A university laboratory studies how people learn to use an extra limb. It needs a chest-worn third arm for seated volunteers, who steer it with their gaze and send it out with a breath while both hands stay busy. The arm carries a coloured marker in a level plane over numbered targets on a table, and an overhead camera tracks it. Now and then it pushes a button box at the table's far edge. It does not grip.

Volunteers of different builds wear it for up to an hour, indoors and dry. They and their neighbours will touch it, lean on it and catch hold of the marker.

On the table stand a 12 V supply, a latching stop button that must cut both motions, and a host computer with a serial line. The wearer's breathing belt has a lead with a 3.5 mm mono plug, which the arm must accept and pass on.

The laboratory's instrument workshop builds it. It has one technician and no money for tooling that serves a single part.

| Item | Target or limit |
|---|---|
| Volume | 2 a year |
| Cost of parts | 700 euros at most |
| Mass worn | 1.5 kg at most |
| Chest girth | 950 to 1150 mm |
| Depth, arm drawn in | 200 mm at most ahead of the chest |
| Travel away from the chest | at least 200 mm, at 100 mm/s |
| Sweep from side to side | at least 80°, at 90°/s |
| Load on the tip, besides the marker | 20 g |
| Outward push | 7 N available, 10 N at most |
| Closing force on a trapped finger, in normal work | 20 N at most |
| Sideways play of the marker, right out | 5 mm a side at most |
| Marker seen from above | at least 30 mm across |
| Misuse without breakage | 150 N: a hand on the body, or a tug on the marker |
| Supply | 12 V, 34 W at most |

# The design

## What the brief comes down to

The task needs two motions, a level swing and a level reach. Gravity loads neither while the wearer sits upright, so the drives can be small and need no brakes. The hard cases are the 150 N from a hand, and 200 mm of travel from a body that may stand only 200 mm off the chest.

## Fitting the reach into 200 mm

| Option | At the brief's limits | Verdict |
|---|---|---|
| Stiff rod and rack | 200 of travel + about 30 of guide + 20 of tip = 250 mm, with the chest behind it | too deep |
| Telescope | needs several stages in about 130 mm, each with its own guide and drive | play adds up; dear |
| Elbowed arm | a motor of some 60 g halfway out, and an elbow that sweeps sideways | a second place to trap fingers |
| Steel tape on a reel | stores itself in a coil 46 mm across | chosen |

A 19 mm tape-measure refill also suits the cost aim. It runs hollow side up, so the tip's weight puts its edges in tension, where they don't buckle.

The tip's centre travels from 88 to 338 mm ahead of the swing axis, which is 250 mm. The axis lies 50 mm ahead of the chest plate, and plate and foam add 24. Drawn in, the tip's front edge is therefore 88 + 20 + 74 = 182 mm from the chest.

## The whole drive swings

A tape is stiff sideways, so it can't leave a fixed reel at an angle. Reel, motor and guides all ride in one swinging housing.

The reach motor is 66 mm long and lies across the housing, which reaches 89 mm to the wearer's right of the axis but only 25 to the left. Its rear corner comes within 3 mm of the chest plate at 30° to the right. An even 45° a side would need the axis about 20 mm further out, which would break the depth limit. I take 30° right and 60° left.

## Swing: torque, pivots and fingers

Housing (0.6 kg at about 60 mm) and loaded tip with its tape (46 g, all taken at 338 mm) have an inertia of about 0.0075 kg m². Reaching 90°/s in 0.1 s takes 0.12 N m, and a wearer who leans sideways adds about as much. A standard-size bus servo gives 2 N m at stall. I store a limit of 0.65 N m in it, because the housing's rear wall closes on the plate at an arm of 40 mm or more: 0.65 / 0.04 = 16 N.

The servo stands in the housing, output down, in a bought hub-shaft fixed to the lower bracket. Two ball bearings 126 mm apart carry the housing, so the servo only turns it. A hand's 150 N on top, 26 mm off the axis, loads each sideways with 150 × 26 / 126 = 31 N, and the lower one also carries the 150 N end-on.

The same hand is 68 mm ahead of the plate and bends it with 10 N m. The lower bracket therefore rises behind the housing as a spine and locks into the upper one with a tenon. A round guard on the housing runs in the spine's hollow face with a gap of 1.6 mm at every angle, too fine for a finger.

Pushed sideways at its far corner, 112 mm out, the housing meets two opposite stops at a mean radius of 22 mm. Each takes 150 × 112 / 44 = 380 N if they share the load evenly, as a couple that spares the bearing most of it.

## Reach: gripping a bare tape

A rubber-tyred roller of 20 mm drives the tape from below, so the tape needs no teeth or holes where it bends. A sprung lever presses a crowned roller into its hollow: 6.5 N × 32.5 / 8.5 = 25 N.

Right out with 20 g, the overhang takes about 5.4 N of that. At a friction of 0.6 the tyre gives 0.6 × 19.5 = 11.7 N. Reel spring and drag take about 4, leaving 7.7 N of push.

The 99:1 gear motor gives 1.1 N m at 1.8 A and idles at 0.1 A. A driver limit of 0.28 A holds it to about 0.117 N m, or just under 12 N at the tyre. With the tip drawn in, the reel spring takes 2.4 N of this and a little under 10 N reaches the tip. I estimate that the tape buckles at 12.

Lands in the lower jaw and in the roller block steer the tape by its edges, with 0.1 mm a side over 26.5 mm. At the tip, 272 mm ahead, that is 2.2 mm a side.

## Stopping a reel that turns more than once

The travel takes about 1.8 turns of the reel, so a plain lug and pin would stop it too soon. A lug in the drum carries a loose finger round to a pin in the drive plate. A 150 N tug is 150 × 22.5 = 3.4 N m. The finger meets the pin 11.7 mm from the reel's axis, so with 290 N. That bends the 3 × 4 mm finger to about 160 MPa, if the lug bears on its very end, and the 5 mm pin to about 135. Over two turns of tape stay on the drum, so little of the tug reaches the tape's inner end.

## Materials for two arms a year

| Pieces | Material | Process |
|---|---|---|
| Chest plate, brackets, pocket lid, carriage, cover, guard, reel, roller block, lever, tip | PETG | filament printed; bearing seats bored; heat-set inserts for most screws |
| Drive plate, stop finger | aluminium 6061-T6 | laser cut; the plate's holes in one jig |
| Drive roller / upper pivot / reel arbor | aluminium / steel / brass | turned |
| Jaws, pinch roller | acetal | milled, turned |
| Tyre | NBR | trued on a mandrel |
| Pinch spring | spring steel | wound |
| Pads, panel, straps | foam, fabric | laser cut; glued, sewn |
| Marker, controller board | PET, FR4 | cut; etched and assembled |

No mould pays at this volume. Printing lets me choose the layers' direction: the lower bracket lies on its side, so that they run along its bending load. Metal takes the tug where PETG would give way. Servo, motor, bearings, tape, hub-shaft and buckles are bought.

## Wiring across the swing

Two flat leads, 1.3 mm thick, stand on edge in a level loop under the housing. The swing bends them the easy way, without twist. The stop button cuts the drives' supply and leaves the logic on. The belt's plug enters the lower bracket's pocket and pulls out if snagged. The base socket passes its signal on and takes the host's serial line.

## Building and servicing it

The harness is sewn to the bare plate and the lower bracket screwed on. The reach drive is built on its own plate at the bench, with the tape wound and threaded, and goes into the carriage as one unit. The housing, with both pivots already in it, is then stood on the lower bracket and screwed down, and the upper bracket closes over it. Cover, tip and pads come last. For service, tip and cover come off, and drive and board come out with the housing left in place.

## Check against the brief

| Target | Verdict |
|---|---|
| Parts cost | not costed; printing, the tape refill and stock drives serve it, but the parts list has to be priced before release |
| Mass | met by estimate, 1.0 kg; to be weighed |
| Girth | met, 900 to 1200 mm |
| Depth drawn in | met, 182 mm straight ahead and 184 at worst, where the swing turns the housing's front corner forwards |
| Travel | met, 250 mm |
| Reach speed | open: 100 rpm × 63 mm = 105 mm/s unloaded, with no real margin under load, and 97 on a tyre worn by 0.7 mm; the gear motor needs a lower ratio, and its current limit a new sum |
| Sweep | met, 90° between stops; software limits lie just inside |
| Swing speed | to be tested; the stored limit only caps it, so the servo's speed at 6.8 V under 0.24 N m has to be checked |
| 20 g, 7 N | to be tested; 7.7 N right out if friction reaches 0.6; below 0.57 the pinch spring must be stronger |
| 10 N at most | to be tested; just under 10 N drawn in, so the driver's limit must be trimmed to the measured push |
| Trapped finger | to be tested; 16 N in the swing and about 15 N between tip and cover when stalled, and the moving parts' momentum adds a short peak, still to be worked out; above 20 N the drives must slow before plate and cover |
| Sideways play | to be tested; 2.2 mm a side from the guides, and the servo's own play adds to it; over 0.47° a side, the servo must change |
| Marker | met, 34 mm over flats |
| 150 N misuse | to be tested on printed parts; a sideways tug folds the tape over the jaws' sharp front edges, which must be rounded |
| Supply | met, (1.9 + 0.1) A × 12 V = 24 W at peak |
| An hour's wear | not shown; strap pressure and servo heat have to be measured |

Weak spots:
- The sweep is lopsided. The laboratory has still to be asked whether 30° to the right covers its targets.
- If the servo loses its stored limit, the rear wall closes with 2 / 0.04 = 50 N. The controller reads the limit back before each start and cuts a stall after 0.5 s. That half second stays open: the servo's supply needs a current limit of its own.
- The tyre can slip and will wear. An angle sensor on the reel shows slip, and the tape can follow a worn tyre down by 0.7 mm. There the pinch is down to 21.4 N and the push to 0.6 × 16 − 4 = 5.6 N, so a wear limit that keeps 7 N has to be set.
- The mouth is not sealed against dust.

design.py (build123d, millimetres) builds the pieces and their assembly, and ends with product, the parts list, where each made piece names the folder of its shop programs. Its other words: bodies: what moves as one, the first standing still; joins: how the copies of a body hold; joints: a tree, each at 0 in the pose drawn; stops: copies that meet at the end of a range; couples: gears, screws, belts and cables; followers: pushed along until they touch; springs: their two ends; cables: drawn only; order: each copy with the way it comes from, and how far; show: about six seconds of the product at work; stands: false if it is held, hung or bolted down; mounted: what a wall, door or bench holds; pushed: stays until it is moved on; bends: pressed aside as the other moves; in_place: wound, tied or threaded where it sits; yearly: how many are made in a year; spec: the ratings, loads, sizes and flows of such a product; drives: what moves each axis; tools: tool points with their payload. Part 1 of 3:

FILE: design.py
"""Chest-worn third arm: a housing that swings on a chest plate and pays out a tape-spring blade with a marker at its tip."""

import math

from build123d import *


# Chest plate: u runs along its curved face from the middle, h up from the middle
PLATE_Z, PLATE_R, PLATE_T, PLATE_END = 174, 270, 4, 161
PLATE_OUTLINE = [(27, 84, 6), (35, 93, 5), (78, 93, 3), (101, 71, 6), (102, 35.5, 27), (152, 35.5, 10), (PLATE_END, 25, 10)]  # a quarter: u, h, corner radius
WINDOWS = [  # a quarter: the centres of each window's three round corners
    [(43.5, 71), (43.5, 60), (74.5, 43)],
    [(43.5, 45), (43.5, 35), (77.5, 25)],
    [(43.5, 20), (43.5, 9), (80, 9)],
    [(95, 25), (94, 9), (113.5, 9)],
]
WINDOW_R = 3.5
SLOT_L, SLOT_W, SLOT_BAR = 38, 3, 4
TOP_SLOT_U, TOP_SLOT_H = 58, 86.5
EAR_T, BOW_DEEP, BOW_L = 5.6, 8.5, 52  # the slots' bars are deepened behind, for 100 N on a strap
PLATE_BOSS_D, PLATE_BOSS_T = 11, 7
WING_RIB_W, WING_RIB_DEEP, WING_RIB_LOW, WING_RIB_U = 10, 12, 4, 143  # behind the middle web, from wing to wing: 21 MPa at 100 N on the side straps, 5 when snug
# Chest pads and wing pads flank the rib from end to end, and the rib pad covers its crest, 8 to 16 thick: the wearer meets one level face of foam
PAD_W, PAD_H, PAD_T, PAD_END_U, WING_PAD_H = 70, 73, 20, 150, 20
PAD_UP, WING_PAD_UP = (WING_RIB_W + PAD_H) / 2, (WING_RIB_W + WING_PAD_H) / 2
WING_PAD_W, WING_PAD_U = PAD_END_U - PAD_W / 2, (PAD_END_U + PAD_W / 2) / 2
PAD_NOTCH_U, PAD_NOTCH_W, PAD_NOTCH_DEEP = 18, 15, 39  # they leave the brackets' screws and bosses free

# Axes. The housing's pieces are drawn about the swing axis, from the housing's underside; the blade points to -y
AXIS_AHEAD, HOUSING_Z = 50, 125
SWING_POSE = 5
SWING_RIGHT, SWING_LEFT = -30, 60  # to the wearer's right the housing's rear corner comes up to the plate
REACH_OUT = 34  # past the middle targets; drawn right in, the tip meets the cover

# Cover
LEFT, RIGHT, FRONT, REAR, HEIGHT = -89, 25, -68, 14, 119
CROWN_R, EDGE_R, BLEND_R = 50, 5, 1.5
SEAM_X, SEAM_W, SEAM_DEEP = -9, 0.6, 0.3  # between the motor's side and the reel's; a groove in one shell
WALL, LIP, PLAY, POST_PLAY = 2.5, 6, 0.3, 0.1
MOUTH_W, MOUTH_H, MOUTH_Z = 23, 12, 45
TOP_SCREW_X, TOP_SCREW_LEAN = -19, 17
FRONT_SCREW_X, FRONT_SCREW_Z = -13.5, 44
SIDE_SCREW_Y, SIDE_SCREW_Z = 6, 57
GUIDE_PITCH, GUIDE_SCREW_ZS = 11, (23, 62)
GUIDE_CLEAR = 3.2  # wide holes: the drive plate locates the jaws, and the cover follows

# Blade and tip
BLADE_X, BLADE_Z = 8.5, 46.5  # the lowest line of its underside
BLADE_W, BLADE_T, BLADE_R = 19, 0.3, 15  # spring steel 0.125 between its yellow coat and a black film: the tip sags 4 at full reach
BLADE_CHORD = 2 * BLADE_R * math.sin(BLADE_W / BLADE_R / 2)
BLADE_EASE = 12
TIP_Y, TIP_D = -304, 40
REACH_IN = TIP_Y + TIP_D / 2 - FRONT
TIP_TOP, TIP_JOINT, TIP_UNDER, TIP_SOLE = 8.5, 3.6, -6, -24  # above the blade's underside
FOOT_W, FOOT_R = 26, 4
TIP_SCREW_Y, TIP_SCREW_Z, TIP_GAP, BLADE_PAST, FOOT_WALL = 5.5, -3, 0.6, 11, 2.5  # the gap lets the screws squeeze the blade
MARKER_D, MARKER_T, MARKER_TURN = 37, 0.5, 22

# Brackets and pivots
BOSS_D, ARM_W, FLANGE_W, FLANGE_T = 33, 28, 49, 8
UPPER_Z, UPPER_H, UPPER_SCREW_U = 120, 13, 18
UPPER_SCREW_Z, UPPER_SCREW_GRIP = UPPER_Z + UPPER_H / 2, 7
LOWER_TOP, LOWER_T, LOWER_W, LOWER_FLANGE_W, LOWER_BOTTOM, LOWER_FLANGE_TOP = -12.5, 7, 34, 46, -39, 9
LOWER_SCREW_X, LOWER_SCREW_ZS, GUSSET_T = 16, (2, -25), 3
# The lower bracket rises behind the housing to the upper one, so the two make one C and the plate is spared: 5 MPa at a lean of 150 N
SPINE_LEFT, SPINE_EDGE_R, TENON_W, TENON_T, TENON_H, TENON_PLAY = -4, 1, 16, 6, 6, 0.2
TENON_X = SPINE_LEFT + TENON_W / 2
# A guard on the housing's back and the spine's face are both round about the swing axis, so the gap between them is the same at every angle, and too fine for a finger.
# Beside the spine a room of 23 stays at the right-hand stop. Where the rear wall comes up to the plate the arm is 40 or more: 16 N at the servo's torque limit, 50 at its stall.
GUARD_R, GUARD_W, GUARD_GAP, GUARD_WALL, GUARD_TOP, GUARD_BOSS_D, GUARD_SCREW_ZS = 28, 47, 1.6, 1.6, HEIGHT - 3, 9, (25, 95)
SPINE_R = GUARD_R + GUARD_GAP
CUP_R, CUP_TOP, CUP_FLOOR = 26.8, -1, 2.5  # a cup on the lower bracket shuts the stop's lugs in, under floor and guard
# Two opposite lugs meet two stops together: they take a hand's 150 N on the housing's corner as a couple, which spares the lower bearing and its seat
STOP_R0, STOP_R1, STOP_LUG_FROM, STOP_LUG_ARC, STOP_COUNT = 18, 26, 150, 40, 2
STOP_FROM, STOP_ARC = STOP_LUG_FROM + STOP_LUG_ARC + SWING_LEFT, 360 / STOP_COUNT - STOP_LUG_ARC - (SWING_LEFT - SWING_RIGHT)
LOWER_BEARING, UPPER_BEARING = (10, 22, 6), (8, 16, 5)  # 6900ZZ, 1270 N static, and 688ZZ: bore, outside, width
(LOWER_PIVOT_D, LOWER_SEAT_D, LOWER_SEAT_W), (PIVOT_D, SEAT_D, BEARING_W) = LOWER_BEARING, UPPER_BEARING
# Each bearing is tight on one ring and slides on the other, and lies between two shoulders
SEAT_TIGHT, SEAT_PLAY, JOURNAL_TIGHT, JOURNAL_PLAY, LEAD_IN = 0.06, 0.03, 0.005, 0.03, 0.4
SHOULDER_D, RECESS_D, LOWER_SHOULDER_D, LOWER_RECESS_D, HUB_D, HUB_DOWN = 10.4, 13.6, 13, 19, 34, 7
PIVOT_FLANGE_D, PIVOT_FLANGE_T, PIVOT_SPIGOT_D, PIVOT_SPIGOT, PIVOT_PCD, PIVOT_TOP = 24, 4, 8, 4, 18, 3  # servo hub-shaft
COLLAR_D, COLLAR_T = 12, 3
SOCKET_Y, SOCKET_Z = 27, -29  # the base connector
POCKET_FRONT, POCKET_LID_T, POCKET_BOSS_D, JACK_X = 11, 2.4, 8, -3  # the closed pocket round its solder cups
# The loom's two flat leads stand on edge, face to face, and both their bushings lie level at one height: the swing bends them the easy way, and doesn't twist them
LOOM_T, LOOM_Y, LOOM_Z, DUCT_W = 1.3, 36, -7.5, 10  # a duct leads them up from the pocket

# Carriage
FLOOR_T, BACK_T, SHELF_Z, LUG_D = 3.5, 3.4, 105, 22
BACK = REAR - BACK_T
RIB_W, RIB_SCREWS = 8, [(-60, 9), (-41, 9), (5.5, 89.5), (5.5, 98.5)]  # y, z; clear of the reel, so that the drive comes out as one
POST_W, TOP_POST_Y, INSERT_DEEP = 10, -38, 6.6  # the posts that take the cover's screws
STAY_RIB = 24  # the legs of the ribs between floor and rear wall
KNEE_X, KNEE_Z, KNEE_W, KNEE_T = -39, 47, 20, 2.6  # a brace on the rear wall, round the servo
ENTRY_X, ENTRY_Y, ENTRY_TURN, ENTRY_W, ENTRY_T, ENTRY_H = -35, -41, -15, 18, 4, 15  # a tab under the floor holds the loom's moving end
PLUG_WINDOW, PLUG_WINDOW_AT = (7, 19), 11  # behind the tab: the loom goes in and comes out with its plug on
M3_INSERT, M4_INSERT = 4, 5  # holes for heat-set inserts
M3_CLEAR, M3_SINK, M4_CLEAR, M4_SINK = 3.4, 6.8, 4.5, 9  # clearance holes, and countersinks for ISO 10642

# Swing servo, standard size, output down
SERVO_Z = 15  # the face of its ears that looks up
SERVO_CL = 40.4  # case length
SERVO_W = 20  # case width
SERVO_EARS = 54.5  # length over the ears
SERVO_ET = 2.5  # ear thickness
SERVO_HX = 49.5  # pitch of the ear holes along the case
SERVO_HY = 10  # pitch of the ear holes across the case; 0 if one hole an ear
SERVO_HOLE = 4.4  # ear hole
SERVO_UP = 10  # case top above the ears' underside
SERVO_DOWN = 26.7  # case bottom below the ears' underside
SERVO_AX = 10.1  # output's axis from the nearer end of the case
SERVO_BOSS = 13  # collar round the output, diameter
SERVO_BH = 1.6  # collar's height
SERVO_GEAR = 10  # second round cover beside the collar, diameter
SERVO_SPLINE = 5.9  # output spline's outer diameter
SERVO_TEETH = 25  # spline teeth
SERVO_SH = 3.8  # spline's height above the collar
SERVO_SCREW = 3  # horn screw's thread
SERVO_WIRE = 1.3  # width of one wire in the flat lead
SERVO_LEAD_UP, SPLINE_ROOT = 4, 5.4
SERVO_PILOT_D, SERVO_PILOT_DEEP = 2.3, 9.5  # for its tapping screws
GROMMET_D, GROMMET_T, EYELET_D, EYELET_T = 7, 1, 3.6, 0.4  # the rubber lets the spline find the pivot
GROMMET_H = SERVO_ET + 2 * GROMMET_T
SERVO_MID = SERVO_AX - SERVO_CL / 2
SPLINE_END = SERVO_Z - SERVO_UP - SERVO_BH - SERVO_SH

# Reach drive, all on the drive plate's face at DRIVE_X
DRIVE_X, DRIVE_T, DRIVE_TOP, DRIVE_NOTCH = -4, 5, 104, (-19, 43.5)  # the notch clears the servo and lets its lead pass
DRIVE_BACK = DRIVE_X - DRIVE_T
TYRE_D, TYRE_BORE, TYRE_W, TYRE_SQUEEZE = 20, 14, 8, 0.45  # its wall is trued to 0.05; the pinch's 25 N squeeze it so far, and leave the blade level
ROLLER_Y, ROLLER_Z = -45, BLADE_Z - TYRE_D / 2 + TYRE_SQUEEZE
ROLLER_HUB_D, ROLLER_GAP, ROLLER_NECK_D, ROLLER_NECK_L, ROLLER_BORE_L, SET_SCREW_AT, SET_SCREW_L = 16, 0.5, 6, 2.5, 9, 3.5, 6
ROLLER_BEARING = 4, 13, 5  # 624ZZ
MOTOR_D, MOTOR_GEAR_L, MOTOR_CAN_D, MOTOR_CAN_L, MOTOR_ENCODER_L = 25, 23, 24.4, 31, 12
MOTOR_BOSS_D, MOTOR_BOSS_L, MOTOR_HOLES, SHAFT_D, SHAFT_L, SHAFT_FLAT, SHAFT_FLAT_L = 7, 2.5, 17, 4, 12, 3.5, 8  # 25 mm gear motor face
CHEEK_X = BLADE_X + TYRE_W / 2 + ROLLER_NECK_L
BLOCK_Y, BLOCK_W, BLOCK_ZS, BLOCK_END, CHEEK_R, CRADLE_T = -27, 12, (17, 41), 21.6, 9, 2.5
# Upright lands in the lower jaw and in the cradle steer the curved blade by its edges: the tip strays 2.2 a side at full reach, and the tape stays off the reel's flanges.
# Nothing but the tyre carries the blade behind the jaws: it can follow a worn tyre down by 0.7, with the whole pinch on it.
EDGE_PLAY, CRADLE_UNDER, LAND_Y, LAND_L, LAND_LEAD = 0.1, 1.5, -42, 3, 1.5
LAND_GAP = BLADE_CHORD + 2 * EDGE_PLAY
BLOCK_SCREW_ZS, BLOCK_SCREW_X, BLOCK_CLEAR = (22, 30), 7.2, 3.8  # wide holes: the block lines itself up on the bearing
LEAD_Y, SERVO_LEAD_Z = -14.5, SERVO_Z + SERVO_DOWN - SERVO_LEAD_UP
PINCH_D, PINCH_W, PINCH_CROWN, PIN_D, PIN_L, PIN_FROM = 16, 6, 12, 3, 18, -3.5
PINCH_Z = BLADE_Z + BLADE_T + PINCH_D / 2
LEVER_Y, LEVER_Z, LEVER_HUB_R, LEVER_END_R, LEVER_TOP_Y = -53.5, 65.5, 5, 4, -46
LEVER_SCREW = 6, 20, 5, 9.5, 3.9, 2.4, 10, 4.5, 3  # shoulder, its length, thread, its length, neck, its length, head, its height, key
POST_SCREW = 4, 10, 3, 7, 2.2, 1.5, 7, 3, 2  # likewise
SPRING_X, SPRING_Z, POST_Y = 2.5, 98, -5
# The pinch spring is wound open, with no initial tension: 0.48 N/mm x 13.5 = 6.5 N on the lever, 25 N on the blade.
# At full reach with 20 g the overhang takes 5.4 N of that; at a friction of 0.6 the tyre then gives 11.7 N, of which reel, jaws and roller take 4.
SPRING_D, SPRING_WIRE, SPRING_COILS, SPRING_FREE = 6.5, 0.7, 26, 31.7  # lengths between the hooks' wire centres
SPRING_FROM, SPRING_TO = LEVER_TOP_Y - (PIN_D + SPRING_WIRE) / 2, POST_Y + (POST_SCREW[0] + SPRING_WIRE) / 2  # the hooks lie round the far sides of pin and post
COIL_R, COIL_TURNS, DRUM_R, REEL_R, REEL_SIDE, REEL_GAP = 22.5, 2.5, 21.6, 24, 1.6, 19.8  # over two turns stay on the drum at full reach
REEL_Y, REEL_Z = -14, BLADE_Z + BLADE_T + COIL_R
REEL_X, REEL_W = BLADE_X - REEL_GAP / 2 - REEL_SIDE, REEL_GAP + 2 * REEL_SIDE
BARREL_R, BARREL_FLOOR, REEL_SPIGOT, REEL_SCREW_PILOT, REEL_SCREW_CLEAR = 16, 8, 1, 1.7, 2.5  # the spring's room, under the lid
EYE_AT, EYE_HOLE, HOOK_W = (BARREL_R + DRUM_R) / 2, 3, 0.8  # keyholes under the lid for the rolled eyes of spring and tape; the turns leave the tape's 18 N of a tug
ARBOR_D, ARBOR_L, ARBOR_COLLAR_D, ARBOR_COLLAR_L, ARBOR_PILOT_D, ARBOR_PILOT_L, ARBOR_STUD_L = 8, 26, 11, 0.8, 6, 3, 12.5
ARBOR_GROOVE_W, ARBOR_GROOVE_DEEP, ARBOR_GROOVE_FROM, CLIP_AT, ARBOR_SLOT_AT = 1.5, 1.5, 8, 24.2, 23.5
# The reel's spring, 970 long, lies slack on the barrel's wall at 10.3 turns and solid at 24. It works between 15.5 and 17.3, at 930 MPa at most,
# and pulls 2.4 to 3.3 N; the tape needs 1.6 to stay coiled.
SPIRAL_T, SPIRAL_W, SPIRAL_TURNS, SPIRAL_PACK_R, SPIRAL_EYE_D = 0.2, 12, 17, 13.5, 2.6
# The reach's outer stop lies in a recess of the drum: a lug takes a free finger round to a pin in the drive plate. That allows 648 deg; the stroke takes 630.
# A tug of 150 N on the tip gives 160 MPa in the finger, 135 in the pin and 21 on the lug's face. Finger and pin aren't magnetic, for the sensor's sake.
RECESS_R, RECESS_DEEP, REEL_HUB_D, LUG_R, LUG_ARC = 19.5, 6.4, 13, 16, 30  # the arc lies between the finger's two places at the lug
FINGER_T, FINGER_W, FINGER_RING_D, FINGER_PLAY, STOP_PIN_D, STOP_PIN_L, STOP_PIN_R = 3, 4, 19, 0.2, 5, 12, 12.5
FINGER_TURN = 90 + math.degrees(math.asin((FINGER_W + STOP_PIN_D) / 2 / STOP_PIN_R))  # it lies against the pin
LUG_TURN = FINGER_TURN + math.degrees(REACH_OUT / COIL_R)
MAGNET_D, MAGNET_BORE, MAGNET_T, GLUE_GAP = 16, 12, 3, 0.1  # on the drum's hub; it also keeps the finger on
SENSOR_R, SENSOR_L, SENSOR_W, SENSOR_T, SENSOR_PITCH, SENSOR_WINDOW = 12.6, 18, 8, 1.6, 14, 9  # its lead's plug passes the window
BUSH_BORE, BUSH_L, BUSH_FLANGE_D, BUSH_FLANGE_T, BUSH_TIGHT = 5, 4.5, 11, 1, 0.08
JAW_T, JAW_UNDER, JAW_OVER, JAW_JOINT, JAW_RIM, JAW_FLARE = 6.5, 0.05, 0.25, 3.6, 7, 0.6  # the blade lies on the lower jaw
JAW_RELIEF_R, JAW_RELIEF_Z = 2, 2.2  # the cutter's way down the lands
JAW_BACK = FRONT + WALL + JAW_T
JAW_PIN_D, JAW_PIN_L, JAW_PIN_TIGHT, JAW_PIN_DEEP, LOWER_PIN_ZS, UPPER_PIN_ZS = 2, 10, 0.03, 7, (19, 44), (54, 66)  # dowels in the drive plate, in one jig with the motor's pilot

# Controller board: its x is the housing's, its y points up
BOARD_X, BOARD_Z, BOARD_W, BOARD_H, BOARD_T, BOARD_RIM, STANDOFF = -48, 76.5, 58, 56, 1.6, 4, 6
BOARD_HOLES = [(i * (BOARD_W / 2 - BOARD_RIM), k * (BOARD_H / 2 - BOARD_RIM)) for k in (-1, 1) for i in (-1, 1)]
JST_XH, JST_PH = (2.5, 4.9, 5.75, 7), (2, 3.9, 4.5, 6)  # pitch, length beyond the pins, width, height
SOCKETS = {"Supply": (JST_XH, 6, -8, -23.5, 0), "Servo": (JST_XH, 3, 11, -23.5, 0), "Motor": (JST_PH, 6, -25, -9, 90), "Sensor": (JST_PH, 3, 12, 24, 0)}  # series, pins, x, y, turn

# Harness
WEB_W, WEB_T = 25, 1.5
EYE_R, EYE_NECK, EYE_SLOPE, EYE_BEND_R, LAP, LAP_GAP = 3, 2, 35, 4, 12, 0.1  # three bar tacks a lap
TAB_U, TAB_TILT, TAB_RISE, TAB_TAIL, TAB_DEPTH = 63, 2, 12, 36, 2.95
TAB_YAW = math.degrees(TAB_U / PLATE_R)
RING_W, RING_H, RING_BAR, RING_TILT, RING_YAW = 32, 12, 3, 11, 6
STRAP_TILT, ADJUSTER_SPLAY, ADJUSTER_LEAN, ADJUSTER_UP = 20, 19, 70, 12
LOCK_PITCH, LOCK_BAR = 10, 3
SIDE_Z, SIDE_L = PLATE_Z + 5, 64
BACK_Y, BACK_R, SHOULDER_R = 220, 50, 85
PANEL_W, PANEL_H, PANEL_T, PANEL_Z, PANEL_R, BACK_PAD_T = 140, 90, 2, 200, 20, 8
SHOULDER_DROP, SHOULDER_TAIL_ARC, PANEL_TAB_L = 30, 75, 40  # each shoulder strap lets out by 120 at a lock on the back panel
BELT_A, BELT_B, BELT_Y, BELT_H, BELT_T = 150, 114, 118, 30, 1.5
CLIP_W, CLIP_T, CLIP_H = 36, 9, 22

# Side-release buckle
BUCKLE_STRAP = 25  # width of the strap
BUCKLE_W = 31  # width
BUCKLE_H = 8  # thickness
BUCKLE_L = 49  # length, closed
BUCKLE_SOCKET = 31  # length of the socket
BUCKLE_SLOT = 3.5  # length of a strap slot
BUCKLE_BAR = 3.2  # width of a strap bar
BUCKLE_WALL = 1.4  # wall over the prongs
BUCKLE_RING = 6  # length of the socket's closed mouth

# Base connector, GX12
GX_RING = 6  # pins on the circle
GX_MID = 1  # pins in the middle, 0 or 1
GX_PC = 5.4  # pins' circle
GX_PIND = 0.8  # pin diameter
GX_THREAD = 12  # thread, pitch 1 mm
GX_FLATS = 11  # across the thread's two flats
GX_FRONT = 9.5  # from the panel's back to the front end
GX_FLANGE = 15  # flange diameter
GX_FT = 2  # flange thickness
GX_REAR = 12  # diameter behind the flange
GX_BACK = 6.5  # from the panel's back to the insert's end
GX_CUP = 3.5  # length of the solder cups
GX_L = 19.5  # length overall
GX_INSIDE = 9.6  # bore for the plug
GX_NUT = 14  # nut across flats
GX_NUTT = 2  # nut thickness

# Strain relief bushing
RELIEF_HOLE = 8  # panel hole, diameter
RELIEF_FLATS = 7.3  # panel hole, across its two flats
RELIEF_PANEL = 1.6  # thickest panel; the thinnest is 0.8
RELIEF_HEAD = 11  # head, largest width
RELIEF_HEAD_T = 4.8  # head stands out from the panel
RELIEF_LENGTH = 12  # length in all
RELIEF_CORD_W = 5  # cord width
RELIEF_CORD_H = 2.6  # cord height; equal to the width if round

# Jack socket and plug for the belt's lead, 3.5 mm mono
JACK_WIDE, JACK_HIGH, JACK_DEEP, JACK_OFF = 9, 10.5, 10, -0.75  # body, and its middle from the plug's axis
JACK_NECK, JACK_NECK_L, JACK_BORE, JACK_NUT, JACK_NUT_T = 6, 4.5, 3.6, 8, 1.8
JACK_TAG, JACK_TAG_YS = (1.2, 0.3, 3.5), (3.6, -5.4)
JACK_PIN_D, JACK_REACH, JACK_NOTCH_D, JACK_NOTCH_AT, JACK_GRIP_D, JACK_GRIP_L, BELT_LEAD_D = 3.5, 14, 2.5, 10.5, 8, 18, 2.5

UP, DOWN = (Align.CENTER, Align.CENTER, Align.MIN), (Align.CENTER, Align.CENTER, Align.MAX)
FACING = {"+x": (0, 90, 0), "-x": (0, -90, 0), "+y": (-90, 0, 0), "-y": (90, 0, 0), "+z": (0, 0, 0), "-z": (180, 0, 0)}


def facing(way, x, y, z):
    """A place whose z points that way."""
    return Location((x, y, z), FACING[way])


def plate_x(u):
    return PLATE_R * math.sin(u / PLATE_R)


def on_plate(u, z, depth=0):
    """A place on the chest plate: x along it, y into the chest."""
    return Pos(0, PLATE_R, z) * Rot(0, 0, math.degrees(u / PLATE_R)) * Pos(0, depth - PLATE_R, 0)


# Places of fastenings; z points out of the hole
CROWN_Y, CROWN_Z = FRONT + CROWN_R, HEIGHT - CROWN_R
COVER_SCREWS = [Pos(TOP_SCREW_X, CROWN_Y, CROWN_Z) * Rot(TOP_SCREW_LEAN, 0, 0) * Pos(0, 0, CROWN_R), facing("-y", FRONT_SCREW_X, FRONT, FRONT_SCREW_Z), facing("-x", LEFT, SIDE_SCREW_Y, SIDE_SCREW_Z)]
GUIDE_SCREWS = [facing("-y", BLADE_X + side * GUIDE_PITCH / 2, FRONT, z) for z in GUIDE_SCREW_ZS for side in (-1, 1)]
SERVO_POSTS = [Pos(SERVO_MID + i * SERVO_HX / 2, k * SERVO_HY / 2, SERVO_Z - SERVO_ET - GROMMET_T) for i in (-1, 1) for k in (-1, 1)]
BOARD_POSTS = [facing("-y", BOARD_X + x, BACK - STANDOFF, BOARD_Z + y) for x, y in BOARD_HOLES]
RIB_HOLES = [facing("+x", DRIVE_BACK, y, z) for y, z in RIB_SCREWS]
CARRIAGE_INSERTS = BOARD_POSTS + RIB_HOLES + [place * Pos(0, 0, -WALL - 2 * POST_PLAY) for place in COVER_SCREWS]
GUARD_SCREWS = [facing("-y", 0, BACK, z) for z in GUARD_SCREW_ZS]
GUARD_INSERTS = [place * Pos(0, 0, -BACK_T) for place in GUARD_SCREWS]
LUG_INSERT = Pos(0, 0, HEIGHT - COLLAR_T)
TIP_INSERTS = [facing("-z", 0, side * TIP_SCREW_Y, 1) for side in (-1, 1)]
PLATE_INSERTS = [Pos(0, AXIS_AHEAD) * on_plate(side * UPPER_SCREW_U, UPPER_SCREW_Z) * Rot(90, 0, 0) for side in (-1, 1)]  # square to the plate, so that a driver passes the boss
UPPER_SCREWS = [place * Pos(0, 0, UPPER_SCREW_GRIP) for place in PLATE_INSERTS]
LOWER_SCREWS = [facing("+y", side * LOWER_SCREW_X, AXIS_AHEAD + PLATE_T, z) for z in LOWER_SCREW_ZS for side in (-1, 1)]
LOWER_INSERTS = [place * Pos(0, 0, -PLATE_T) for place in LOWER_SCREWS]
PIVOT_HOLES = [Rot(0, 0, 45 + 90 * k) * Pos(PIVOT_PCD / 2, 0, 0) for k in range(4)]
MOTOR_SCREWS = [(ROLLER_Y + side * MOTOR_HOLES / 2, ROLLER_Z) for side in (-1, 1)]
JAW_PINS = [(JAW_BACK - JAW_T / 2, z) for z in LOWER_PIN_ZS + UPPER_PIN_ZS]
STOP_PIN, SENSOR = (REEL_Y + STOP_PIN_R, REEL_Z), (REEL_Y - SENSOR_R, REEL_Z)
SENSOR_SCREWS = [(SENSOR[0], REEL_Z + side * SENSOR_PITCH / 2) for side in (-1, 1)]
REEL_SCREWS = [(0, side * EYE_AT) for side in (-1, 1)]
AXIS_ON_PLATE = Pos(0, -AXIS_AHEAD, HOUSING_Z - PLATE_Z)


# ---------------------------------------------------------------- sketches that several pieces use
def rounded_outline(corners):
    """A face through (x, y, corner radius), counter-clockwise."""
    with BuildSketch(mode=Mode.PRIVATE) as outline:
        Polygon(*[c[:2] for c in corners], align=None)
        for x, y, radius in corners:
            if radius:
                fillet(outline.vertices().sort_by_distance((x, y, 0))[0], radius)
    return outline.sketch


def rounded_triangle(centres, radius):
    (ax, ay), (bx, by), (cx, cy) = centres
    with BuildSketch(mode=Mode.PRIVATE) as triangle:
        Polygon(*(centres if (bx - ax) * (cy - ay) > (by - ay) * (cx - ax) else centres[::-1]), align=None)
        offset(amount=radius)
    return triangle.sketch


def sector(inner, outer, start, arc):
    with BuildSketch(mode=Mode.PRIVATE) as ring:
        with BuildLine():
            arcs = [CenterArc((0, 0), radius, start, arc) for radius in (inner, outer)]
            for end in (0, 1):
                Line(arcs[0] @ end, arcs[1] @ end)
        make_face()
    return ring.sketch


def serration():
    """The corners of a socket for the servo's spline."""
    pitch = 360 / SERVO_TEETH
    tooth = [(SERVO_SPLINE + 0.08, -pitch / 5), (SPLINE_ROOT, 0), (SERVO_SPLINE + 0.08, pitch / 5)]
    return [tuple(Vector(d / 2, 0).rotate(Axis.Z, k * pitch + turn))[:2] for k in range(SERVO_TEETH) for d, turn in tooth]


def spiral(inner, outer, halves, thickness, beyond=()):
    """A strip wound clockwise in half turns between those middle radii, and on through the radii beyond; it ends on +x."""
    radii = [inner + (outer - inner) * k / halves for k in range(halves + 1)] + list(beyond)
    ends = [(-1) ** (len(radii) - 1 - k) * radius for k, radius in enumerate(radii)]
    with BuildSketch(mode=Mode.PRIVATE) as strip:
        for a, b in zip(ends, ends[1:]):
            with Locations(((a + b) / 2, 0)):
                add(sector((abs(a - b) - thickness) / 2, (abs(a - b) + thickness) / 2, 180 if a > b else 0, 180))
    return strip.sketch


def half_section(steps, bore=0):
    """Half of a turned piece from its (diameter, from, to), for a revolve about z."""
    corners = [corner for d, z0, z1 in steps for corner in ((d / 2, z0), (d / 2, z1))]
    with BuildSketch(Plane.XZ, mode=Mode.PRIVATE) as half:
        Polygon((bore / 2, steps[0][1]), *corners, (bore / 2, steps[-1][2]), align=None)
    return half.sketch


def rim(part, diameter, z):
    """The round edge of that size at that height."""
    return part.edges().filter_by(GeomType.CIRCLE).filter_by(lambda e: abs(e.radius - diameter / 2) < 0.01 and abs(e.arc_center.Z - z) < 0.01)


# ---------------------------------------------------------------- chest plate, brackets and pivots
def rib_section():
    """The rib behind the plate's middle web, from above."""
    with BuildSketch(mode=Mode.PRIVATE) as rib:
        with BuildLine():
            root = ThreePointArc(*[on_plate(side * (WING_RIB_U + WING_RIB_LOW), 0, PLATE_T / 4).position for side in (-1, 0, 1)])
            crest = ThreePointArc(*[on_plate(side * WING_RIB_U, 0, PLATE_T + (WING_RIB_LOW if side else WING_RIB_DEEP)).position for side in (-1, 0, 1)])
            for end in (0, 1):
                Line(root @ end, crest @ end)
        make_face()
    return rib.sketch


def make_chest_plate():
    quarter = [(plate_x(u), h, r) for u, h, r in PLATE_OUTLINE]
    right = [(x, -h, r) for x, h, r in quarter] + quarter[::-1]
    with BuildPart() as plate:
        with BuildSketch(Plane.XZ):
            add(rounded_outline(right + [(-x, -h, r) for x, h, r in right]))
            for corners in WINDOWS:
                for side, up in ((1, 1), (-1, 1), (1, -1), (-1, -1)):
                    add(rounded_triangle([(side * plate_x(u), up * h) for u, h in corners], WINDOW_R), mode=Mode.SUBTRACT)
            with Locations(*[(side * plate_x(TOP_SLOT_U), TOP_SLOT_H) for side in (-1, 1)]):
                RectangleRounded(SLOT_L, SLOT_W, 1, mode=Mode.SUBTRACT)
        extrude(amount=-PLATE_R / 2)
        with BuildSketch():
            with Locations((0, PLATE_R)):
                Circle(PLATE_R)
                Circle(PLATE_R - EAR_T, mode=Mode.SUBTRACT)
        extrude(amount=PLATE_Z, both=True, mode=Mode.INTERSECT)
        with Locations((0, PLATE_R, TOP_SLOT_H - SLOT_W / 2)):
            Cylinder(PLATE_R - PLATE_T, 2 * PLATE_Z, align=DOWN, mode=Mode.SUBTRACT)
        for side in (-1, 1):
            with Locations(on_plate(side * (PLATE_END + 5), 0)):  # the wing's end, square to the face
                Box(10, 4 * PLATE_T, PLATE_Z, mode=Mode.SUBTRACT)
            with BuildSketch(Plane(on_plate(side * (PLATE_END - SLOT_BAR - SLOT_W / 2), 0) * Rot(90, 0, 0))):
                RectangleRounded(SLOT_W, SLOT_L, 1)
            extrude(amount=2 * PLATE_T, both=True, mode=Mode.SUBTRACT)
            bar = on_plate(side * (PLATE_END - SLOT_BAR / 2), 0, PLATE_T / 2).position
            with BuildSketch(Plane.YZ.offset(bar.X)):  # a bow behind the bar, in line with the strap
                with Locations((bar.Y, 0)):
                    Ellipse(BOW_DEEP, BOW_L / 2)
                    Rectangle(BOW_DEEP, BOW_L, align=(Align.MAX, Align.CENTER), mode=Mode.SUBTRACT)
            extrude(amount=SLOT_BAR / 2, both=True)
        with BuildPart() as rib:
            extrude(rib_section(), amount=WING_RIB_W / 2, both=True)
            fillet(rib.edges().filter_by(GeomType.CIRCLE).filter_by(lambda e: e.radius > PLATE_R), BLEND_R)
        with Locations(*[AXIS_ON_PLATE * place for place in PLATE_INSERTS]):
            with Locations((0, 0, -PLATE_T / 2)):
                Cylinder(PLATE_BOSS_D / 2, PLATE_BOSS_T - PLATE_T / 2, align=DOWN)
            Cylinder(M4_INSERT / 2, 4 * PLATE_T, mode=Mode.SUBTRACT)
        with Locations(*[AXIS_ON_PLATE * place for place in LOWER_SCREWS]):
            CounterSinkHole(M4_CLEAR / 2, M4_SINK / 2, 2 * PLATE_T, 90)
    return plate.part


def pad_section(width):
    """A pad on the back of the plate, from above."""
    arc = math.degrees(width / PLATE_R)
    return Pos(0, PLATE_R - PLATE_T) * sector(PLATE_R - PLATE_T - PAD_T, PLATE_R - PLATE_T, 270 - arc / 2, arc)


def make_wing_pad():
    with BuildPart() as pad:
        extrude(pad_section(WING_PAD_W), amount=WING_PAD_H / 2, both=True)
    return pad.part


def make_rib_pad():
    with BuildPart() as pad:
        with BuildSketch():
            with Locations((0, PLATE_T)):
                add(pad_section(2 * PAD_END_U))
            add(rib_section(), mode=Mode.SUBTRACT)
        extrude(amount=WING_RIB_W)
    return pad.part


def make_chest_pad():
    with BuildPart() as pad:
        extrude(pad_section(PAD_W), amount=PAD_H / 2, both=True)
        with BuildSketch(Plane.XY.offset(-PAD_H / 2)):
            with Locations((0, PLATE_R - PLATE_T)):
                for side in (-1, 1):
                    add(sector(PLATE_R - 2 * PAD_T, PLATE_R, 270 + math.degrees((side * PAD_NOTCH_U - PAD_NOTCH_W / 2) / PLATE_R), math.degrees(PAD_NOTCH_W / PLATE_R)))
        extrude(amount=PAD_NOTCH_DEEP, mode=Mode.SUBTRACT)
    return pad.part


def make_upper_bracket():
    face = AXIS_AHEAD - FLANGE_T
    with BuildPart() as bracket:
        with BuildSketch(Plane.XY.offset(UPPER_Z)) as plan:
            with Locations((0, AXIS_AHEAD)):
                Rectangle(2 * FLANGE_W, 2 * FLANGE_T)
            Polygon((-BOSS_D / 2, 0), (BOSS_D / 2, 0), (ARM_W / 2, face), (-ARM_W / 2, face), align=None)
            fillet(plan.vertices().filter_by(lambda v: abs(v.Y - face) < 0.01 and abs(v.X) < BOSS_D / 2), 6)
            Circle(BOSS_D / 2)
            with Locations((0, AXIS_AHEAD + PLATE_R)):
                Circle(PLATE_R, mode=Mode.SUBTRACT)
        extrude(amount=UPPER_H)
        fillet(bracket.edges().group_by(Axis.Z)[-1].filter_by(lambda e: e.center().Y < face + 0.01), BLEND_R)
        with BuildSketch(Plane.XZ):  # the flange's round ends
            with Locations((0, UPPER_SCREW_Z)):
                RectangleRounded(FLANGE_W, UPPER_H, 4)
        extrude(amount=2 * AXIS_AHEAD, both=True, mode=Mode.INTERSECT)
        with BuildSketch(Plane.XY.offset(UPPER_Z)):  # takes the lower bracket's tenon
            with Locations((TENON_X, AXIS_AHEAD)):
                Rectangle(TENON_W + 2 * TENON_PLAY, 2 * (TENON_T + TENON_PLAY))
        extrude(amount=TENON_H + PLAY, mode=Mode.SUBTRACT)
        with Locations(*UPPER_SCREWS):
            Cylinder(7.6 / 2, 11, align=UP, mode=Mode.SUBTRACT)
            Cylinder(M4_CLEAR / 2, 2 * FLANGE_T, align=DOWN, mode=Mode.SUBTRACT)
        with Locations((0, 0, UPPER_Z)):  # seat for a 688 bearing, room for the pivot's screw
            Cylinder((SEAT_D + SEAT_PLAY) / 2, BEARING_W, align=UP, mode=Mode.SUBTRACT)
            Cylinder(RECESS_D / 2, 2 * BEARING_W, align=UP, mode=Mode.SUBTRACT)
            Hole(1, 2 * UPPER_H)
        chamfer(rim(bracket, SEAT_D + SEAT_PLAY, UPPER_Z), LEAD_IN)
    return bracket.part


def strain_relief_hole():
    with BuildSketch(mode=Mode.PRIVATE) as hole:
        Circle(RELIEF_HOLE / 2)
        Rectangle(RELIEF_HOLE, RELIEF_FLATS, mode=Mode.INTERSECT)
    return hole.sketch


PIVOT_SCREWS = [place * facing("-z", 0, 0, LOWER_TOP - LOWER_T) for place in PIVOT_HOLES]
BRACKET_BUSH = facing("-x", -LOWER_W / 2, LOOM_Y, LOOM_Z)
ENTRY = Pos(ENTRY_X, ENTRY_Y) * Rot(0, 0, ENTRY_TURN)
FLOOR_BUSH = ENTRY * facing("-x", 0, 0, LOOM_Z)
BASE_SOCKET = facing("+x", LOWER_W / 2 - GUSSET_T, SOCKET_Y, SOCKET_Z)
POCKET_INSERTS = [facing("-z", 0, y, LOWER_BOTTOM) for y in (POCKET_FRONT + POCKET_BOSS_D / 2, AXIS_AHEAD - FLANGE_T / 2)]
POCKET_SCREWS = [place * Pos(0, 0, POCKET_LID_T) for place in POCKET_INSERTS]
BELT_SOCKET = facing("-z", JACK_X, AXIS_AHEAD - FLANGE_T - JACK_WIDE / 2 - PLAY, LOWER_BOTTOM) * Rot(0, 0, 90)  # the pocket's wall keeps it from turning


def make_lower_bracket():
    face, under, behind = AXIS_AHEAD - FLANGE_T, LOWER_TOP - LOWER_T, AXIS_AHEAD + FLANGE_T
    shoulder, tenon, left, right = UPPER_Z - PLAY, AXIS_AHEAD - TENON_T, -LOWER_W / 2, LOWER_W / 2
    with BuildPart() as bracket:
        with BuildSketch(Plane.XY.offset(under)):
            add(rounded_outline([(left, -STOP_R1 - 1, 10), (right, -STOP_R1 - 1, 10), (right, face, 0), (left, face, 0)]))
        extrude(amount=LOWER_T)
        with BuildSketch(Plane.XZ.offset(-face)):
            with Locations((0, (LOWER_BOTTOM + LOWER_FLANGE_TOP) / 2)):
                RectangleRounded(LOWER_FLANGE_W, LOWER_FLANGE_TOP - LOWER_BOTTOM, 4)
        extrude(amount=-2 * FLANGE_T)
        with BuildSketch(Plane.XY.offset(LOWER_TOP - CUP_FLOOR)):  # the cup round the stop, and the spine's foot
            Circle(SPINE_R)
            Rectangle(LOWER_W, face, align=(Align.CENTER, Align.MIN))
        extrude(amount=CUP_TOP - LOWER_TOP + CUP_FLOOR)
        with Locations((0, 0, LOWER_TOP)):
            Cylinder(CUP_R, -LOWER_TOP, align=UP, mode=Mode.SUBTRACT)
        with BuildSketch(Plane.XY.offset(CUP_TOP)) as spine:  # its hollow face follows the guard
            Polygon((SPINE_LEFT, 0), (right, 0), (right, behind), (SPINE_LEFT, behind), align=None)
            Circle(SPINE_R, mode=Mode.SUBTRACT)
            fillet(spine.vertices().filter_by(lambda v: v.Y < face), SPINE_EDGE_R)
        extrude(amount=shoulder - CUP_TOP)
        with Locations((TENON_X, tenon, shoulder)):
            Box(TENON_W, behind - tenon, TENON_H + PLAY, align=(Align.CENTER, Align.MIN, Align.MIN))
        chamfer(bracket.edges().group_by(Axis.Z)[-1], 1)
        for x in (-LOWER_W / 2, LOWER_W / 2 - GUSSET_T):  # gussets, and the sides of the connector's pocket
            with BuildSketch(Plane.YZ.offset(x)):
                Polygon((-STOP_R0, under), (POCKET_FRONT, LOWER_BOTTOM), (face, LOWER_BOTTOM), (face, under), align=None)
            extrude(amount=GUSSET_T)
        with BuildSketch(Plane.XY.offset(LOWER_BOTTOM)):  # its front wall
            with Locations((0, POCKET_FRONT)):
                Rectangle(LOWER_W, GUSSET_T, align=(Align.CENTER, Align.MIN))
                Rectangle(POCKET_BOSS_D, POCKET_BOSS_D, align=(Align.CENTER, Align.MIN))
        extrude(amount=under - LOWER_BOTTOM)
        with BuildSketch(Plane.XY.offset(LOWER_TOP)):  # the swing's stops
            with PolarLocations(0, STOP_COUNT):
                add(sector(STOP_R0, CUP_R + 1, STOP_FROM, STOP_ARC))
        extrude(amount=CUP_TOP - LOWER_TOP)
        with Locations((0, AXIS_AHEAD + PLATE_R, 0)):
            Cylinder(PLATE_R, 4 * UPPER_Z, mode=Mode.SUBTRACT)
        with Locations(*LOWER_INSERTS):
            Hole(M4_INSERT / 2, FLANGE_T - 1)
        with Locations(*POCKET_INSERTS):
            Hole(M3_INSERT / 2, INSERT_DEEP)
        with Locations((0, 0, LOWER_TOP)):
            CounterSinkHole(PIVOT_SPIGOT_D / 2 + 0.1, PIVOT_SPIGOT_D / 2 + 0.6, LOWER_T, 90)
        with Locations(*PIVOT_SCREWS):  # countersunk, so that the servo's torque finds no play
            CounterSinkHole(M3_CLEAR / 2, M3_SINK / 2, LOWER_T, 90)
        with BuildSketch(Plane(BASE_SOCKET)):  # GX12 panel hole, with two flats against turning
            Circle((GX_THREAD + PLAY) / 2)
            Rectangle(GX_FLATS + PLAY, GX_FLANGE, mode=Mode.INTERSECT)
        extrude(amount=GUSSET_T, mode=Mode.SUBTRACT)
        with Locations((left + RELIEF_PANEL, LOOM_Y, under)):  # the loom's duct
            Box(SPINE_LEFT - left - RELIEF_PANEL, DUCT_W, CUP_TOP - RELIEF_PANEL - under, align=(Align.MIN, Align.CENTER, Align.MIN), mode=Mode.SUBTRACT)
        with BuildSketch(Plane(BRACKET_BUSH)):
            add(strain_relief_hole())
        extrude(amount=-RELIEF_PANEL, mode=Mode.SUBTRACT)
    return bracket.part


def make_pocket_lid():  # shuts the solder cups in
    with BuildPart() as lid:
        with BuildSketch(Plane.XY.offset(LOWER_BOTTOM)):
            with Locations((0, POCKET_FRONT - 1)):
                RectangleRounded(LOWER_W, AXIS_AHEAD - POCKET_FRONT + 2, 2, align=(Align.CENTER, Align.MIN))
        extrude(amount=-POCKET_LID_T)
        with Locations(*POCKET_SCREWS):
            CounterSinkHole(M3_CLEAR / 2, M3_SINK / 2, POCKET_LID_T, 90)
        with Locations(BELT_SOCKET):  # 3.5 mm jack panel hole
            Cylinder((JACK_NECK + PLAY) / 2, POCKET_LID_T, align=UP, mode=Mode.SUBTRACT)
    return lid.part


LOWER_PIVOT_STEPS = [
    (PIVOT_SPIGOT_D, LOWER_TOP - PIVOT_SPIGOT, LOWER_TOP),
    (PIVOT_FLANGE_D, LOWER_TOP, LOWER_TOP + PIVOT_FLANGE_T),
    (LOWER_SHOULDER_D, LOWER_TOP + PIVOT_FLANGE_T, -HUB_DOWN),
    (LOWER_PIVOT_D - JOURNAL_PLAY, -HUB_DOWN, PIVOT_TOP),
]
UPPER_PIVOT_BORE, SPLINE_MOUTH = 4.2, 6.4


def make_lower_pivot():  # the servo's hub-shaft, as sold; it stands still
    with BuildPart() as pivot:
        revolve(half_section(LOWER_PIVOT_STEPS, M3_CLEAR), Axis.Z)
        chamfer(rim(pivot, LOWER_PIVOT_D - JOURNAL_PLAY, PIVOT_TOP) + rim(pivot, PIVOT_SPIGOT_D, LOWER_PIVOT_STEPS[0][1]), LEAD_IN)
        with BuildSketch(Plane.XY.offset(SPLINE_END)):  # 25T servo spline
            Polygon(*serration(), align=None)
        extrude(amount=SERVO_SH, mode=Mode.SUBTRACT)
        with Locations((0, 0, PIVOT_TOP)):
            Cone(0, SPLINE_MOUTH / 2, SPLINE_MOUTH / 2, align=DOWN, mode=Mode.SUBTRACT)
        with Locations(*[place * Pos(0, 0, LOWER_TOP) for place in PIVOT_HOLES]):  # M3
            Hole(3 / 2, PIVOT_FLANGE_T)
    return pivot.part


UPPER_PIVOT_STEPS = [(COLLAR_D, HEIGHT - COLLAR_T, HEIGHT), (SHOULDER_D, HEIGHT, UPPER_Z), (PIVOT_D + JOURNAL_TIGHT, UPPER_Z, UPPER_Z + BEARING_W)]


def make_upper_pivot():
    with BuildPart() as pivot:
        revolve(half_section(UPPER_PIVOT_STEPS, UPPER_PIVOT_BORE), Axis.Z)
        chamfer(rim(pivot, PIVOT_D + JOURNAL_TIGHT, UPPER_Z + BEARING_W), LEAD_IN)
    return pivot.part


# ---------------------------------------------------------------- housing
def hood(inset):
    """The housing's body, so far inside its skin; it ends flat at the rear."""
    with BuildPart(mode=Mode.PRIVATE) as body:
        with BuildSketch(Plane.YZ.offset(LEFT + inset)):
            add(rounded_outline([(FRONT + inset, inset, 0), (REAR, inset, 0), (REAR, HEIGHT - inset, 0), (FRONT + inset, HEIGHT - inset, CROWN_R - inset)]))
        extrude(amount=RIGHT - LEFT - 2 * inset)
        fillet(body.edges().filter_by(lambda e: e.center().Y < REAR - 1 and not (e.geom_type == GeomType.LINE and abs(e.tangent_at(0).X) > 0.9 and e.center().Z > CROWN_Z / 2)), EDGE_R - inset)
    return body.part


def floor_outline(inset):
    return rounded_outline([(LEFT + inset, FRONT + inset, 2), (RIGHT - inset, FRONT + inset, 2), (RIGHT - inset, REAR, 0), (LEFT + inset, REAR, 0)])


def lug_outline(play=0):
    radius = LUG_D / 2 + play
    with BuildSketch(mode=Mode.PRIVATE) as lug:
        Circle(radius)
        Rectangle(2 * radius, REAR, align=(Align.CENTER, Align.MIN))
    return lug.sketch


def make_cover():
    with BuildPart() as cover:
        add(hood(0))
        fillet(cover.faces().sort_by(Axis.Y)[-1].edges(), BLEND_R)
        add(hood(WALL), mode=Mode.SUBTRACT)
        extrude(floor_outline(LIP), amount=WALL, mode=Mode.SUBTRACT)  # the carriage's floor closes the underside
        with BuildSketch(Plane.XY.offset(HEIGHT)):  # notch for the pivot's lug
            add(lug_outline(PLAY))
        extrude(amount=-WALL, mode=Mode.SUBTRACT)
        with BuildSketch(Plane.YZ.offset(SEAM_X)):
            Polygon((FRONT, 0), (REAR, 0), (REAR, HEIGHT), (FRONT, HEIGHT), align=None)
            add(rounded_outline([(FRONT + SEAM_DEEP, SEAM_DEEP, EDGE_R - SEAM_DEEP), (REAR, SEAM_DEEP, 0), (REAR, HEIGHT - SEAM_DEEP, 0), (FRONT + SEAM_DEEP, HEIGHT - SEAM_DEEP, CROWN_R - SEAM_DEEP)]), mode=Mode.SUBTRACT)
        extrude(amount=SEAM_W / 2, both=True, mode=Mode.SUBTRACT)
        with BuildSketch(Plane.XZ.offset(-FRONT)):
            with Locations((BLADE_X, MOUTH_Z)):
                RectangleRounded(MOUTH_W, MOUTH_H, 1)
        extrude(amount=-WALL - 0.5, mode=Mode.SUBTRACT)
        with Locations(*COVER_SCREWS):
            CounterSinkHole(M3_CLEAR / 2, M3_SINK / 2, 2 * WALL, 90)
        with Locations(*GUIDE_SCREWS):
            Hole(GUIDE_CLEAR / 2, 2 * WALL)
    return cover.part

def make_carriage():
    low = (Align.MIN, Align.MIN, Align.MIN)
    rib_x, post_h, edge = DRIVE_BACK - RIB_W, SERVO_Z - SERVO_ET - GROMMET_T, POST_W / 2
    (foot_y, foot_z), (spine_y, _) = RIB_SCREWS[1:3]
    with BuildPart() as carriage:
        # rear wall and shelf
        with Locations((LEFT, BACK, 0)):
            Box(RIGHT - LEFT, BACK_T, HEIGHT, align=low)
        with Locations((TOP_SCREW_X, -LUG_D / 2, SHELF_Z)):
            Box(LUG_D / 2 - TOP_SCREW_X, LUG_D / 2 + REAR, HEIGHT - SHELF_Z, align=low)
        # ribs for the drive plate
        with Locations((rib_x, FRONT, FLOOR_T)):
            Box(RIB_W, foot_y + edge - FRONT, foot_z + edge - FLOOR_T, align=low)
        with Locations((rib_x, spine_y - edge, KNEE_Z)):
            Box(RIB_W, BACK - spine_y + edge, SHELF_Z - KNEE_Z, align=low)
        with BuildSketch(Plane.YZ.offset(rib_x)):  # under the shelf
            Polygon((TOP_POST_Y + edge, SHELF_Z), (spine_y - edge, SHELF_Z - STAY_RIB), (spine_y - edge, SHELF_Z), align=None)
        extrude(amount=RIB_W / 2)
        add(hood(WALL + PLAY), mode=Mode.INTERSECT)
        with BuildPart() as posts:  # posts for the cover's screws
            with Locations((TOP_SCREW_X - edge, TOP_POST_Y, SHELF_Z)):
                Box(POST_W, BACK - TOP_POST_Y, HEIGHT - SHELF_Z, align=low)
            with Locations((FRONT_SCREW_X - edge, FRONT, FLOOR_T)):
                Box(DRIVE_BACK - FRONT_SCREW_X + edge, POST_W - 0.2, FRONT_SCREW_Z + edge - FLOOR_T, align=low)
            with Locations((LEFT, SIDE_SCREW_Y - edge, SIDE_SCREW_Z - edge)):
                Box(POST_W + 1, BACK - SIDE_SCREW_Y + edge, POST_W, align=low)
            add(hood(WALL + POST_PLAY), mode=Mode.INTERSECT)
            chamfer(posts.edges().group_by(Axis.X)[0].sort_by(Axis.Y)[0], 2 * LEAD_IN)  # leads the cover's rim past the side post
        # floor, lug for the upper pivot, and ribs in the corner
        extrude(floor_outline(LIP + PLAY), amount=FLOOR_T)
        with BuildSketch(Plane.XY.offset(SHELF_Z)):
            add(lug_outline())
        extrude(amount=HEIGHT - SHELF_Z)
        with BuildSketch(*[Plane.YZ.offset(x) for x in (LEFT + LIP + 1, KNEE_X - BACK_T)]):
            Polygon((BACK - STAY_RIB, FLOOR_T), (BACK, FLOOR_T), (BACK, FLOOR_T + STAY_RIB), align=None)
        extrude(amount=BACK_T)
        with BuildSketch(Plane.XZ.offset(-BACK)):
            add(rounded_outline([(KNEE_X - KNEE_W, FLOOR_T, 0), (KNEE_X, FLOOR_T, 0), (KNEE_X, KNEE_Z, 4), (DRIVE_BACK, KNEE_Z, 0), (DRIVE_BACK, KNEE_Z + KNEE_W, 0), (KNEE_X - KNEE_W, KNEE_Z + KNEE_W, KNEE_W)]))
        extrude(amount=KNEE_T)
        # posts that take the servo's ears and its torque, and those for the board
        with BuildSketch(Plane.XY.offset(FLOOR_T)):
            with Locations((SERVO_MID, 1)):
                Rectangle(SERVO_HX + 8, SERVO_W)
                Rectangle(SERVO_CL + 2 * PLAY, SERVO_W, mode=Mode.SUBTRACT)
        extrude(amount=post_h - FLOOR_T)
        with Locations(*BOARD_POSTS):
            Cylinder(4, STANDOFF, align=DOWN)
        # hub with the seat for a 6900 bearing, and the lugs that meet the swing's stops
        with BuildSketch():
            Circle(HUB_D / 2)
            add(floor_outline(LIP + PLAY), mode=Mode.INTERSECT)
            with PolarLocations(0, STOP_COUNT):
                add(sector(LOWER_SEAT_D / 2 + 1, STOP_R1, STOP_LUG_FROM, STOP_LUG_ARC))
        extrude(amount=-HUB_DOWN)
        with Locations((RIGHT - LIP - PLAY, -STOP_R1, CUP_TOP)):  # the right-hand lug passes under the cover's lip
            Box(2 * LIP, 2 * STOP_R1, -CUP_TOP, align=low, mode=Mode.SUBTRACT)
        with Locations((0, 0, -HUB_DOWN)):
            Cylinder((LOWER_SEAT_D - SEAT_TIGHT) / 2, LOWER_SEAT_W, align=UP, mode=Mode.SUBTRACT)
            Cylinder(LOWER_RECESS_D / 2, HUB_DOWN + FLOOR_T, align=UP, mode=Mode.SUBTRACT)
        with Locations(*SERVO_POSTS):
            Hole(SERVO_PILOT_D / 2, SERVO_PILOT_DEEP)
        with Locations((-SERVO_BOSS / 2, 0, FLOOR_T)):  # clears the servo's second cover
            Box(SERVO_BOSS + 2, SERVO_BOSS - 2, 0.6, align=DOWN, mode=Mode.SUBTRACT)
        with Locations((0, 0, HEIGHT)):
            CounterBoreHole(M4_INSERT / 2, COLLAR_D / 2 + 0.1, COLLAR_T, HEIGHT - SHELF_Z)
        chamfer(rim(carriage, LOWER_SEAT_D - SEAT_TIGHT, -HUB_DOWN) + rim(carriage, COLLAR_D + 0.2, HEIGHT), LEAD_IN)
        with Locations(*[place * Pos(0, 0, 0.2) for place in CARRIAGE_INSERTS]):
            Cylinder(M3_INSERT / 2, INSERT_DEEP, align=DOWN, mode=Mode.SUBTRACT)
        with Locations(*GUARD_SCREWS):
            CounterSinkHole(M3_CLEAR / 2, M3_SINK / 2, BACK_T, 90)
        # the loom's tab, slotted so that the leads go in from below, and the window for their plug
        with BuildSketch(Plane(FLOOR_BUSH)):
            sole, root = -LOOM_Z - ENTRY_H, -LOOM_Z
            add(rounded_outline([(sole, -ENTRY_W / 2, 4), (root, -ENTRY_W / 2, 0), (root, ENTRY_W / 2, 0), (sole, ENTRY_W / 2, 4)]))
            add(strain_relief_hole(), mode=Mode.SUBTRACT)
            Rectangle(ENTRY_H, RELIEF_CORD_H + PLAY, align=(Align.MAX, Align.CENTER), mode=Mode.SUBTRACT)
        extrude(amount=-ENTRY_T)
        with Locations(FLOOR_BUSH * Pos(0, 0, -RELIEF_PANEL)):
            Cylinder(RELIEF_HEAD / 2, ENTRY_T, align=DOWN, mode=Mode.SUBTRACT)
        with BuildSketch(Plane(ENTRY * Pos(PLUG_WINDOW_AT, 0))):
            RectangleRounded(*PLUG_WINDOW, 1.5)
        extrude(amount=FLOOR_T, mode=Mode.SUBTRACT)
    return carriage.part


def guard_outline(radius):
    with BuildSketch(mode=Mode.PRIVATE) as segment:
        Circle(radius)
        with Locations((0, REAR)):
            Rectangle(GUARD_W, radius, align=(Align.CENTER, Align.MIN), mode=Mode.INTERSECT)
    return segment.sketch


def make_swing_guard():  # on the carriage's back; it keeps fingers from between housing and spine
    with BuildPart() as guard:
        extrude(guard_outline(GUARD_R), amount=GUARD_TOP)
        with BuildSketch(Plane.XY.offset(GUARD_WALL)):
            add(guard_outline(GUARD_R - GUARD_WALL))
        extrude(amount=GUARD_TOP - 2 * GUARD_WALL, mode=Mode.SUBTRACT)
        with Locations(*GUARD_INSERTS):
            Cylinder(GUARD_BOSS_D / 2, GUARD_R - GUARD_WALL - REAR, align=DOWN)
            Cylinder(M3_INSERT / 2, INSERT_DEEP, align=DOWN, mode=Mode.SUBTRACT)
        with Locations((RIGHT - WALL - PLAY, REAR, 0)):  # clears the cover's rim
            Box(WALL + PLAY, PLAY, GUARD_TOP, align=(Align.MIN, Align.MIN, Align.MIN), mode=Mode.SUBTRACT)
    return guard.part


# ---------------------------------------------------------------- reach drive
DRIVE_FRONT = FRONT + WALL + PLAY
DRIVE_OUTLINE = [(DRIVE_FRONT, FLOOR_T, 2), (DRIVE_NOTCH[0], FLOOR_T, 2), (*DRIVE_NOTCH, 2), (BACK, DRIVE_NOTCH[1], 2), (BACK, DRIVE_TOP, 2), (-46, DRIVE_TOP, 10), (DRIVE_FRONT, 73, 10)]
DRIVE_HOLES = {  # y, z, diameter
    "reamed": [(ROLLER_Y, ROLLER_Z, MOTOR_BOSS_D + 0.1), (REEL_Y, REEL_Z, ARBOR_PILOT_D + 0.1), (*STOP_PIN, STOP_PIN_D), *[(y, z, JAW_PIN_D) for y, z in JAW_PINS]],
    "drilled": [(*SENSOR, SENSOR_WINDOW)],
    "tapped": [(LEVER_Y, LEVER_Z, LEVER_SCREW[2]), (POST_Y, SPRING_Z, POST_SCREW[2]), *[(BLOCK_Y, z, 3) for z in BLOCK_SCREW_ZS], *[(y, z, 2) for y, z in SENSOR_SCREWS]],
}
DRIVE_PLACE = Plane.YZ.offset(DRIVE_BACK).location


def make_drive_plate():
    with BuildPart() as plate:
        extrude(rounded_outline(DRIVE_OUTLINE), amount=DRIVE_T)
        for holes in DRIVE_HOLES.values():
            for y, z, diameter in holes:
                with Locations((y, z)):
                    Hole(diameter / 2)
        with Locations(*[(y, z, DRIVE_T) for y, z in RIB_SCREWS + MOTOR_SCREWS]):
            CounterSinkHole(M3_CLEAR / 2, M3_SINK / 2, DRIVE_T, 90)
    return plate.part


TYRE_FROM = BLADE_X - TYRE_W / 2 - DRIVE_X - ROLLER_GAP
ROLLER_BORE = SHAFT_D + 0.02
ROLLER_STEPS = [
    (ROLLER_HUB_D, 0, TYRE_FROM),
    (TYRE_BORE, TYRE_FROM, TYRE_FROM + TYRE_W),
    (ROLLER_NECK_D, TYRE_FROM + TYRE_W, TYRE_FROM + TYRE_W + ROLLER_NECK_L),
    (ROLLER_BEARING[0] + JOURNAL_TIGHT, TYRE_FROM + TYRE_W + ROLLER_NECK_L, TYRE_FROM + TYRE_W + ROLLER_NECK_L + ROLLER_BEARING[2]),
]


def make_drive_roller():
    with BuildPart() as roller:
        revolve(half_section(ROLLER_STEPS), Axis.Z)
        chamfer(rim(roller, ROLLER_STEPS[-1][0], ROLLER_STEPS[-1][2]) + rim(roller, TYRE_BORE, TYRE_FROM + TYRE_W), LEAD_IN)
        with Locations(facing("-z", 0, 0, 0)):
            CounterSinkHole(ROLLER_BORE / 2, ROLLER_BORE / 2 + LEAD_IN, ROLLER_BORE_L, 90)
        with Locations((0, 0, ROLLER_BORE_L)):  # the drill's point
            Cone(ROLLER_BORE / 2, 0, 0.3 * ROLLER_BORE, align=UP, mode=Mode.SUBTRACT)
        with Locations(facing("+y", 0, 0, SET_SCREW_AT)):  # M3, over the shaft's flat
            Cylinder(3 / 2, ROLLER_HUB_D, align=UP, mode=Mode.SUBTRACT)
    return roller.part


def make_tyre():
    with BuildPart() as tyre:
        revolve(half_section([(TYRE_D, 0, TYRE_W)], TYRE_BORE), Axis.Z)
    return tyre.part
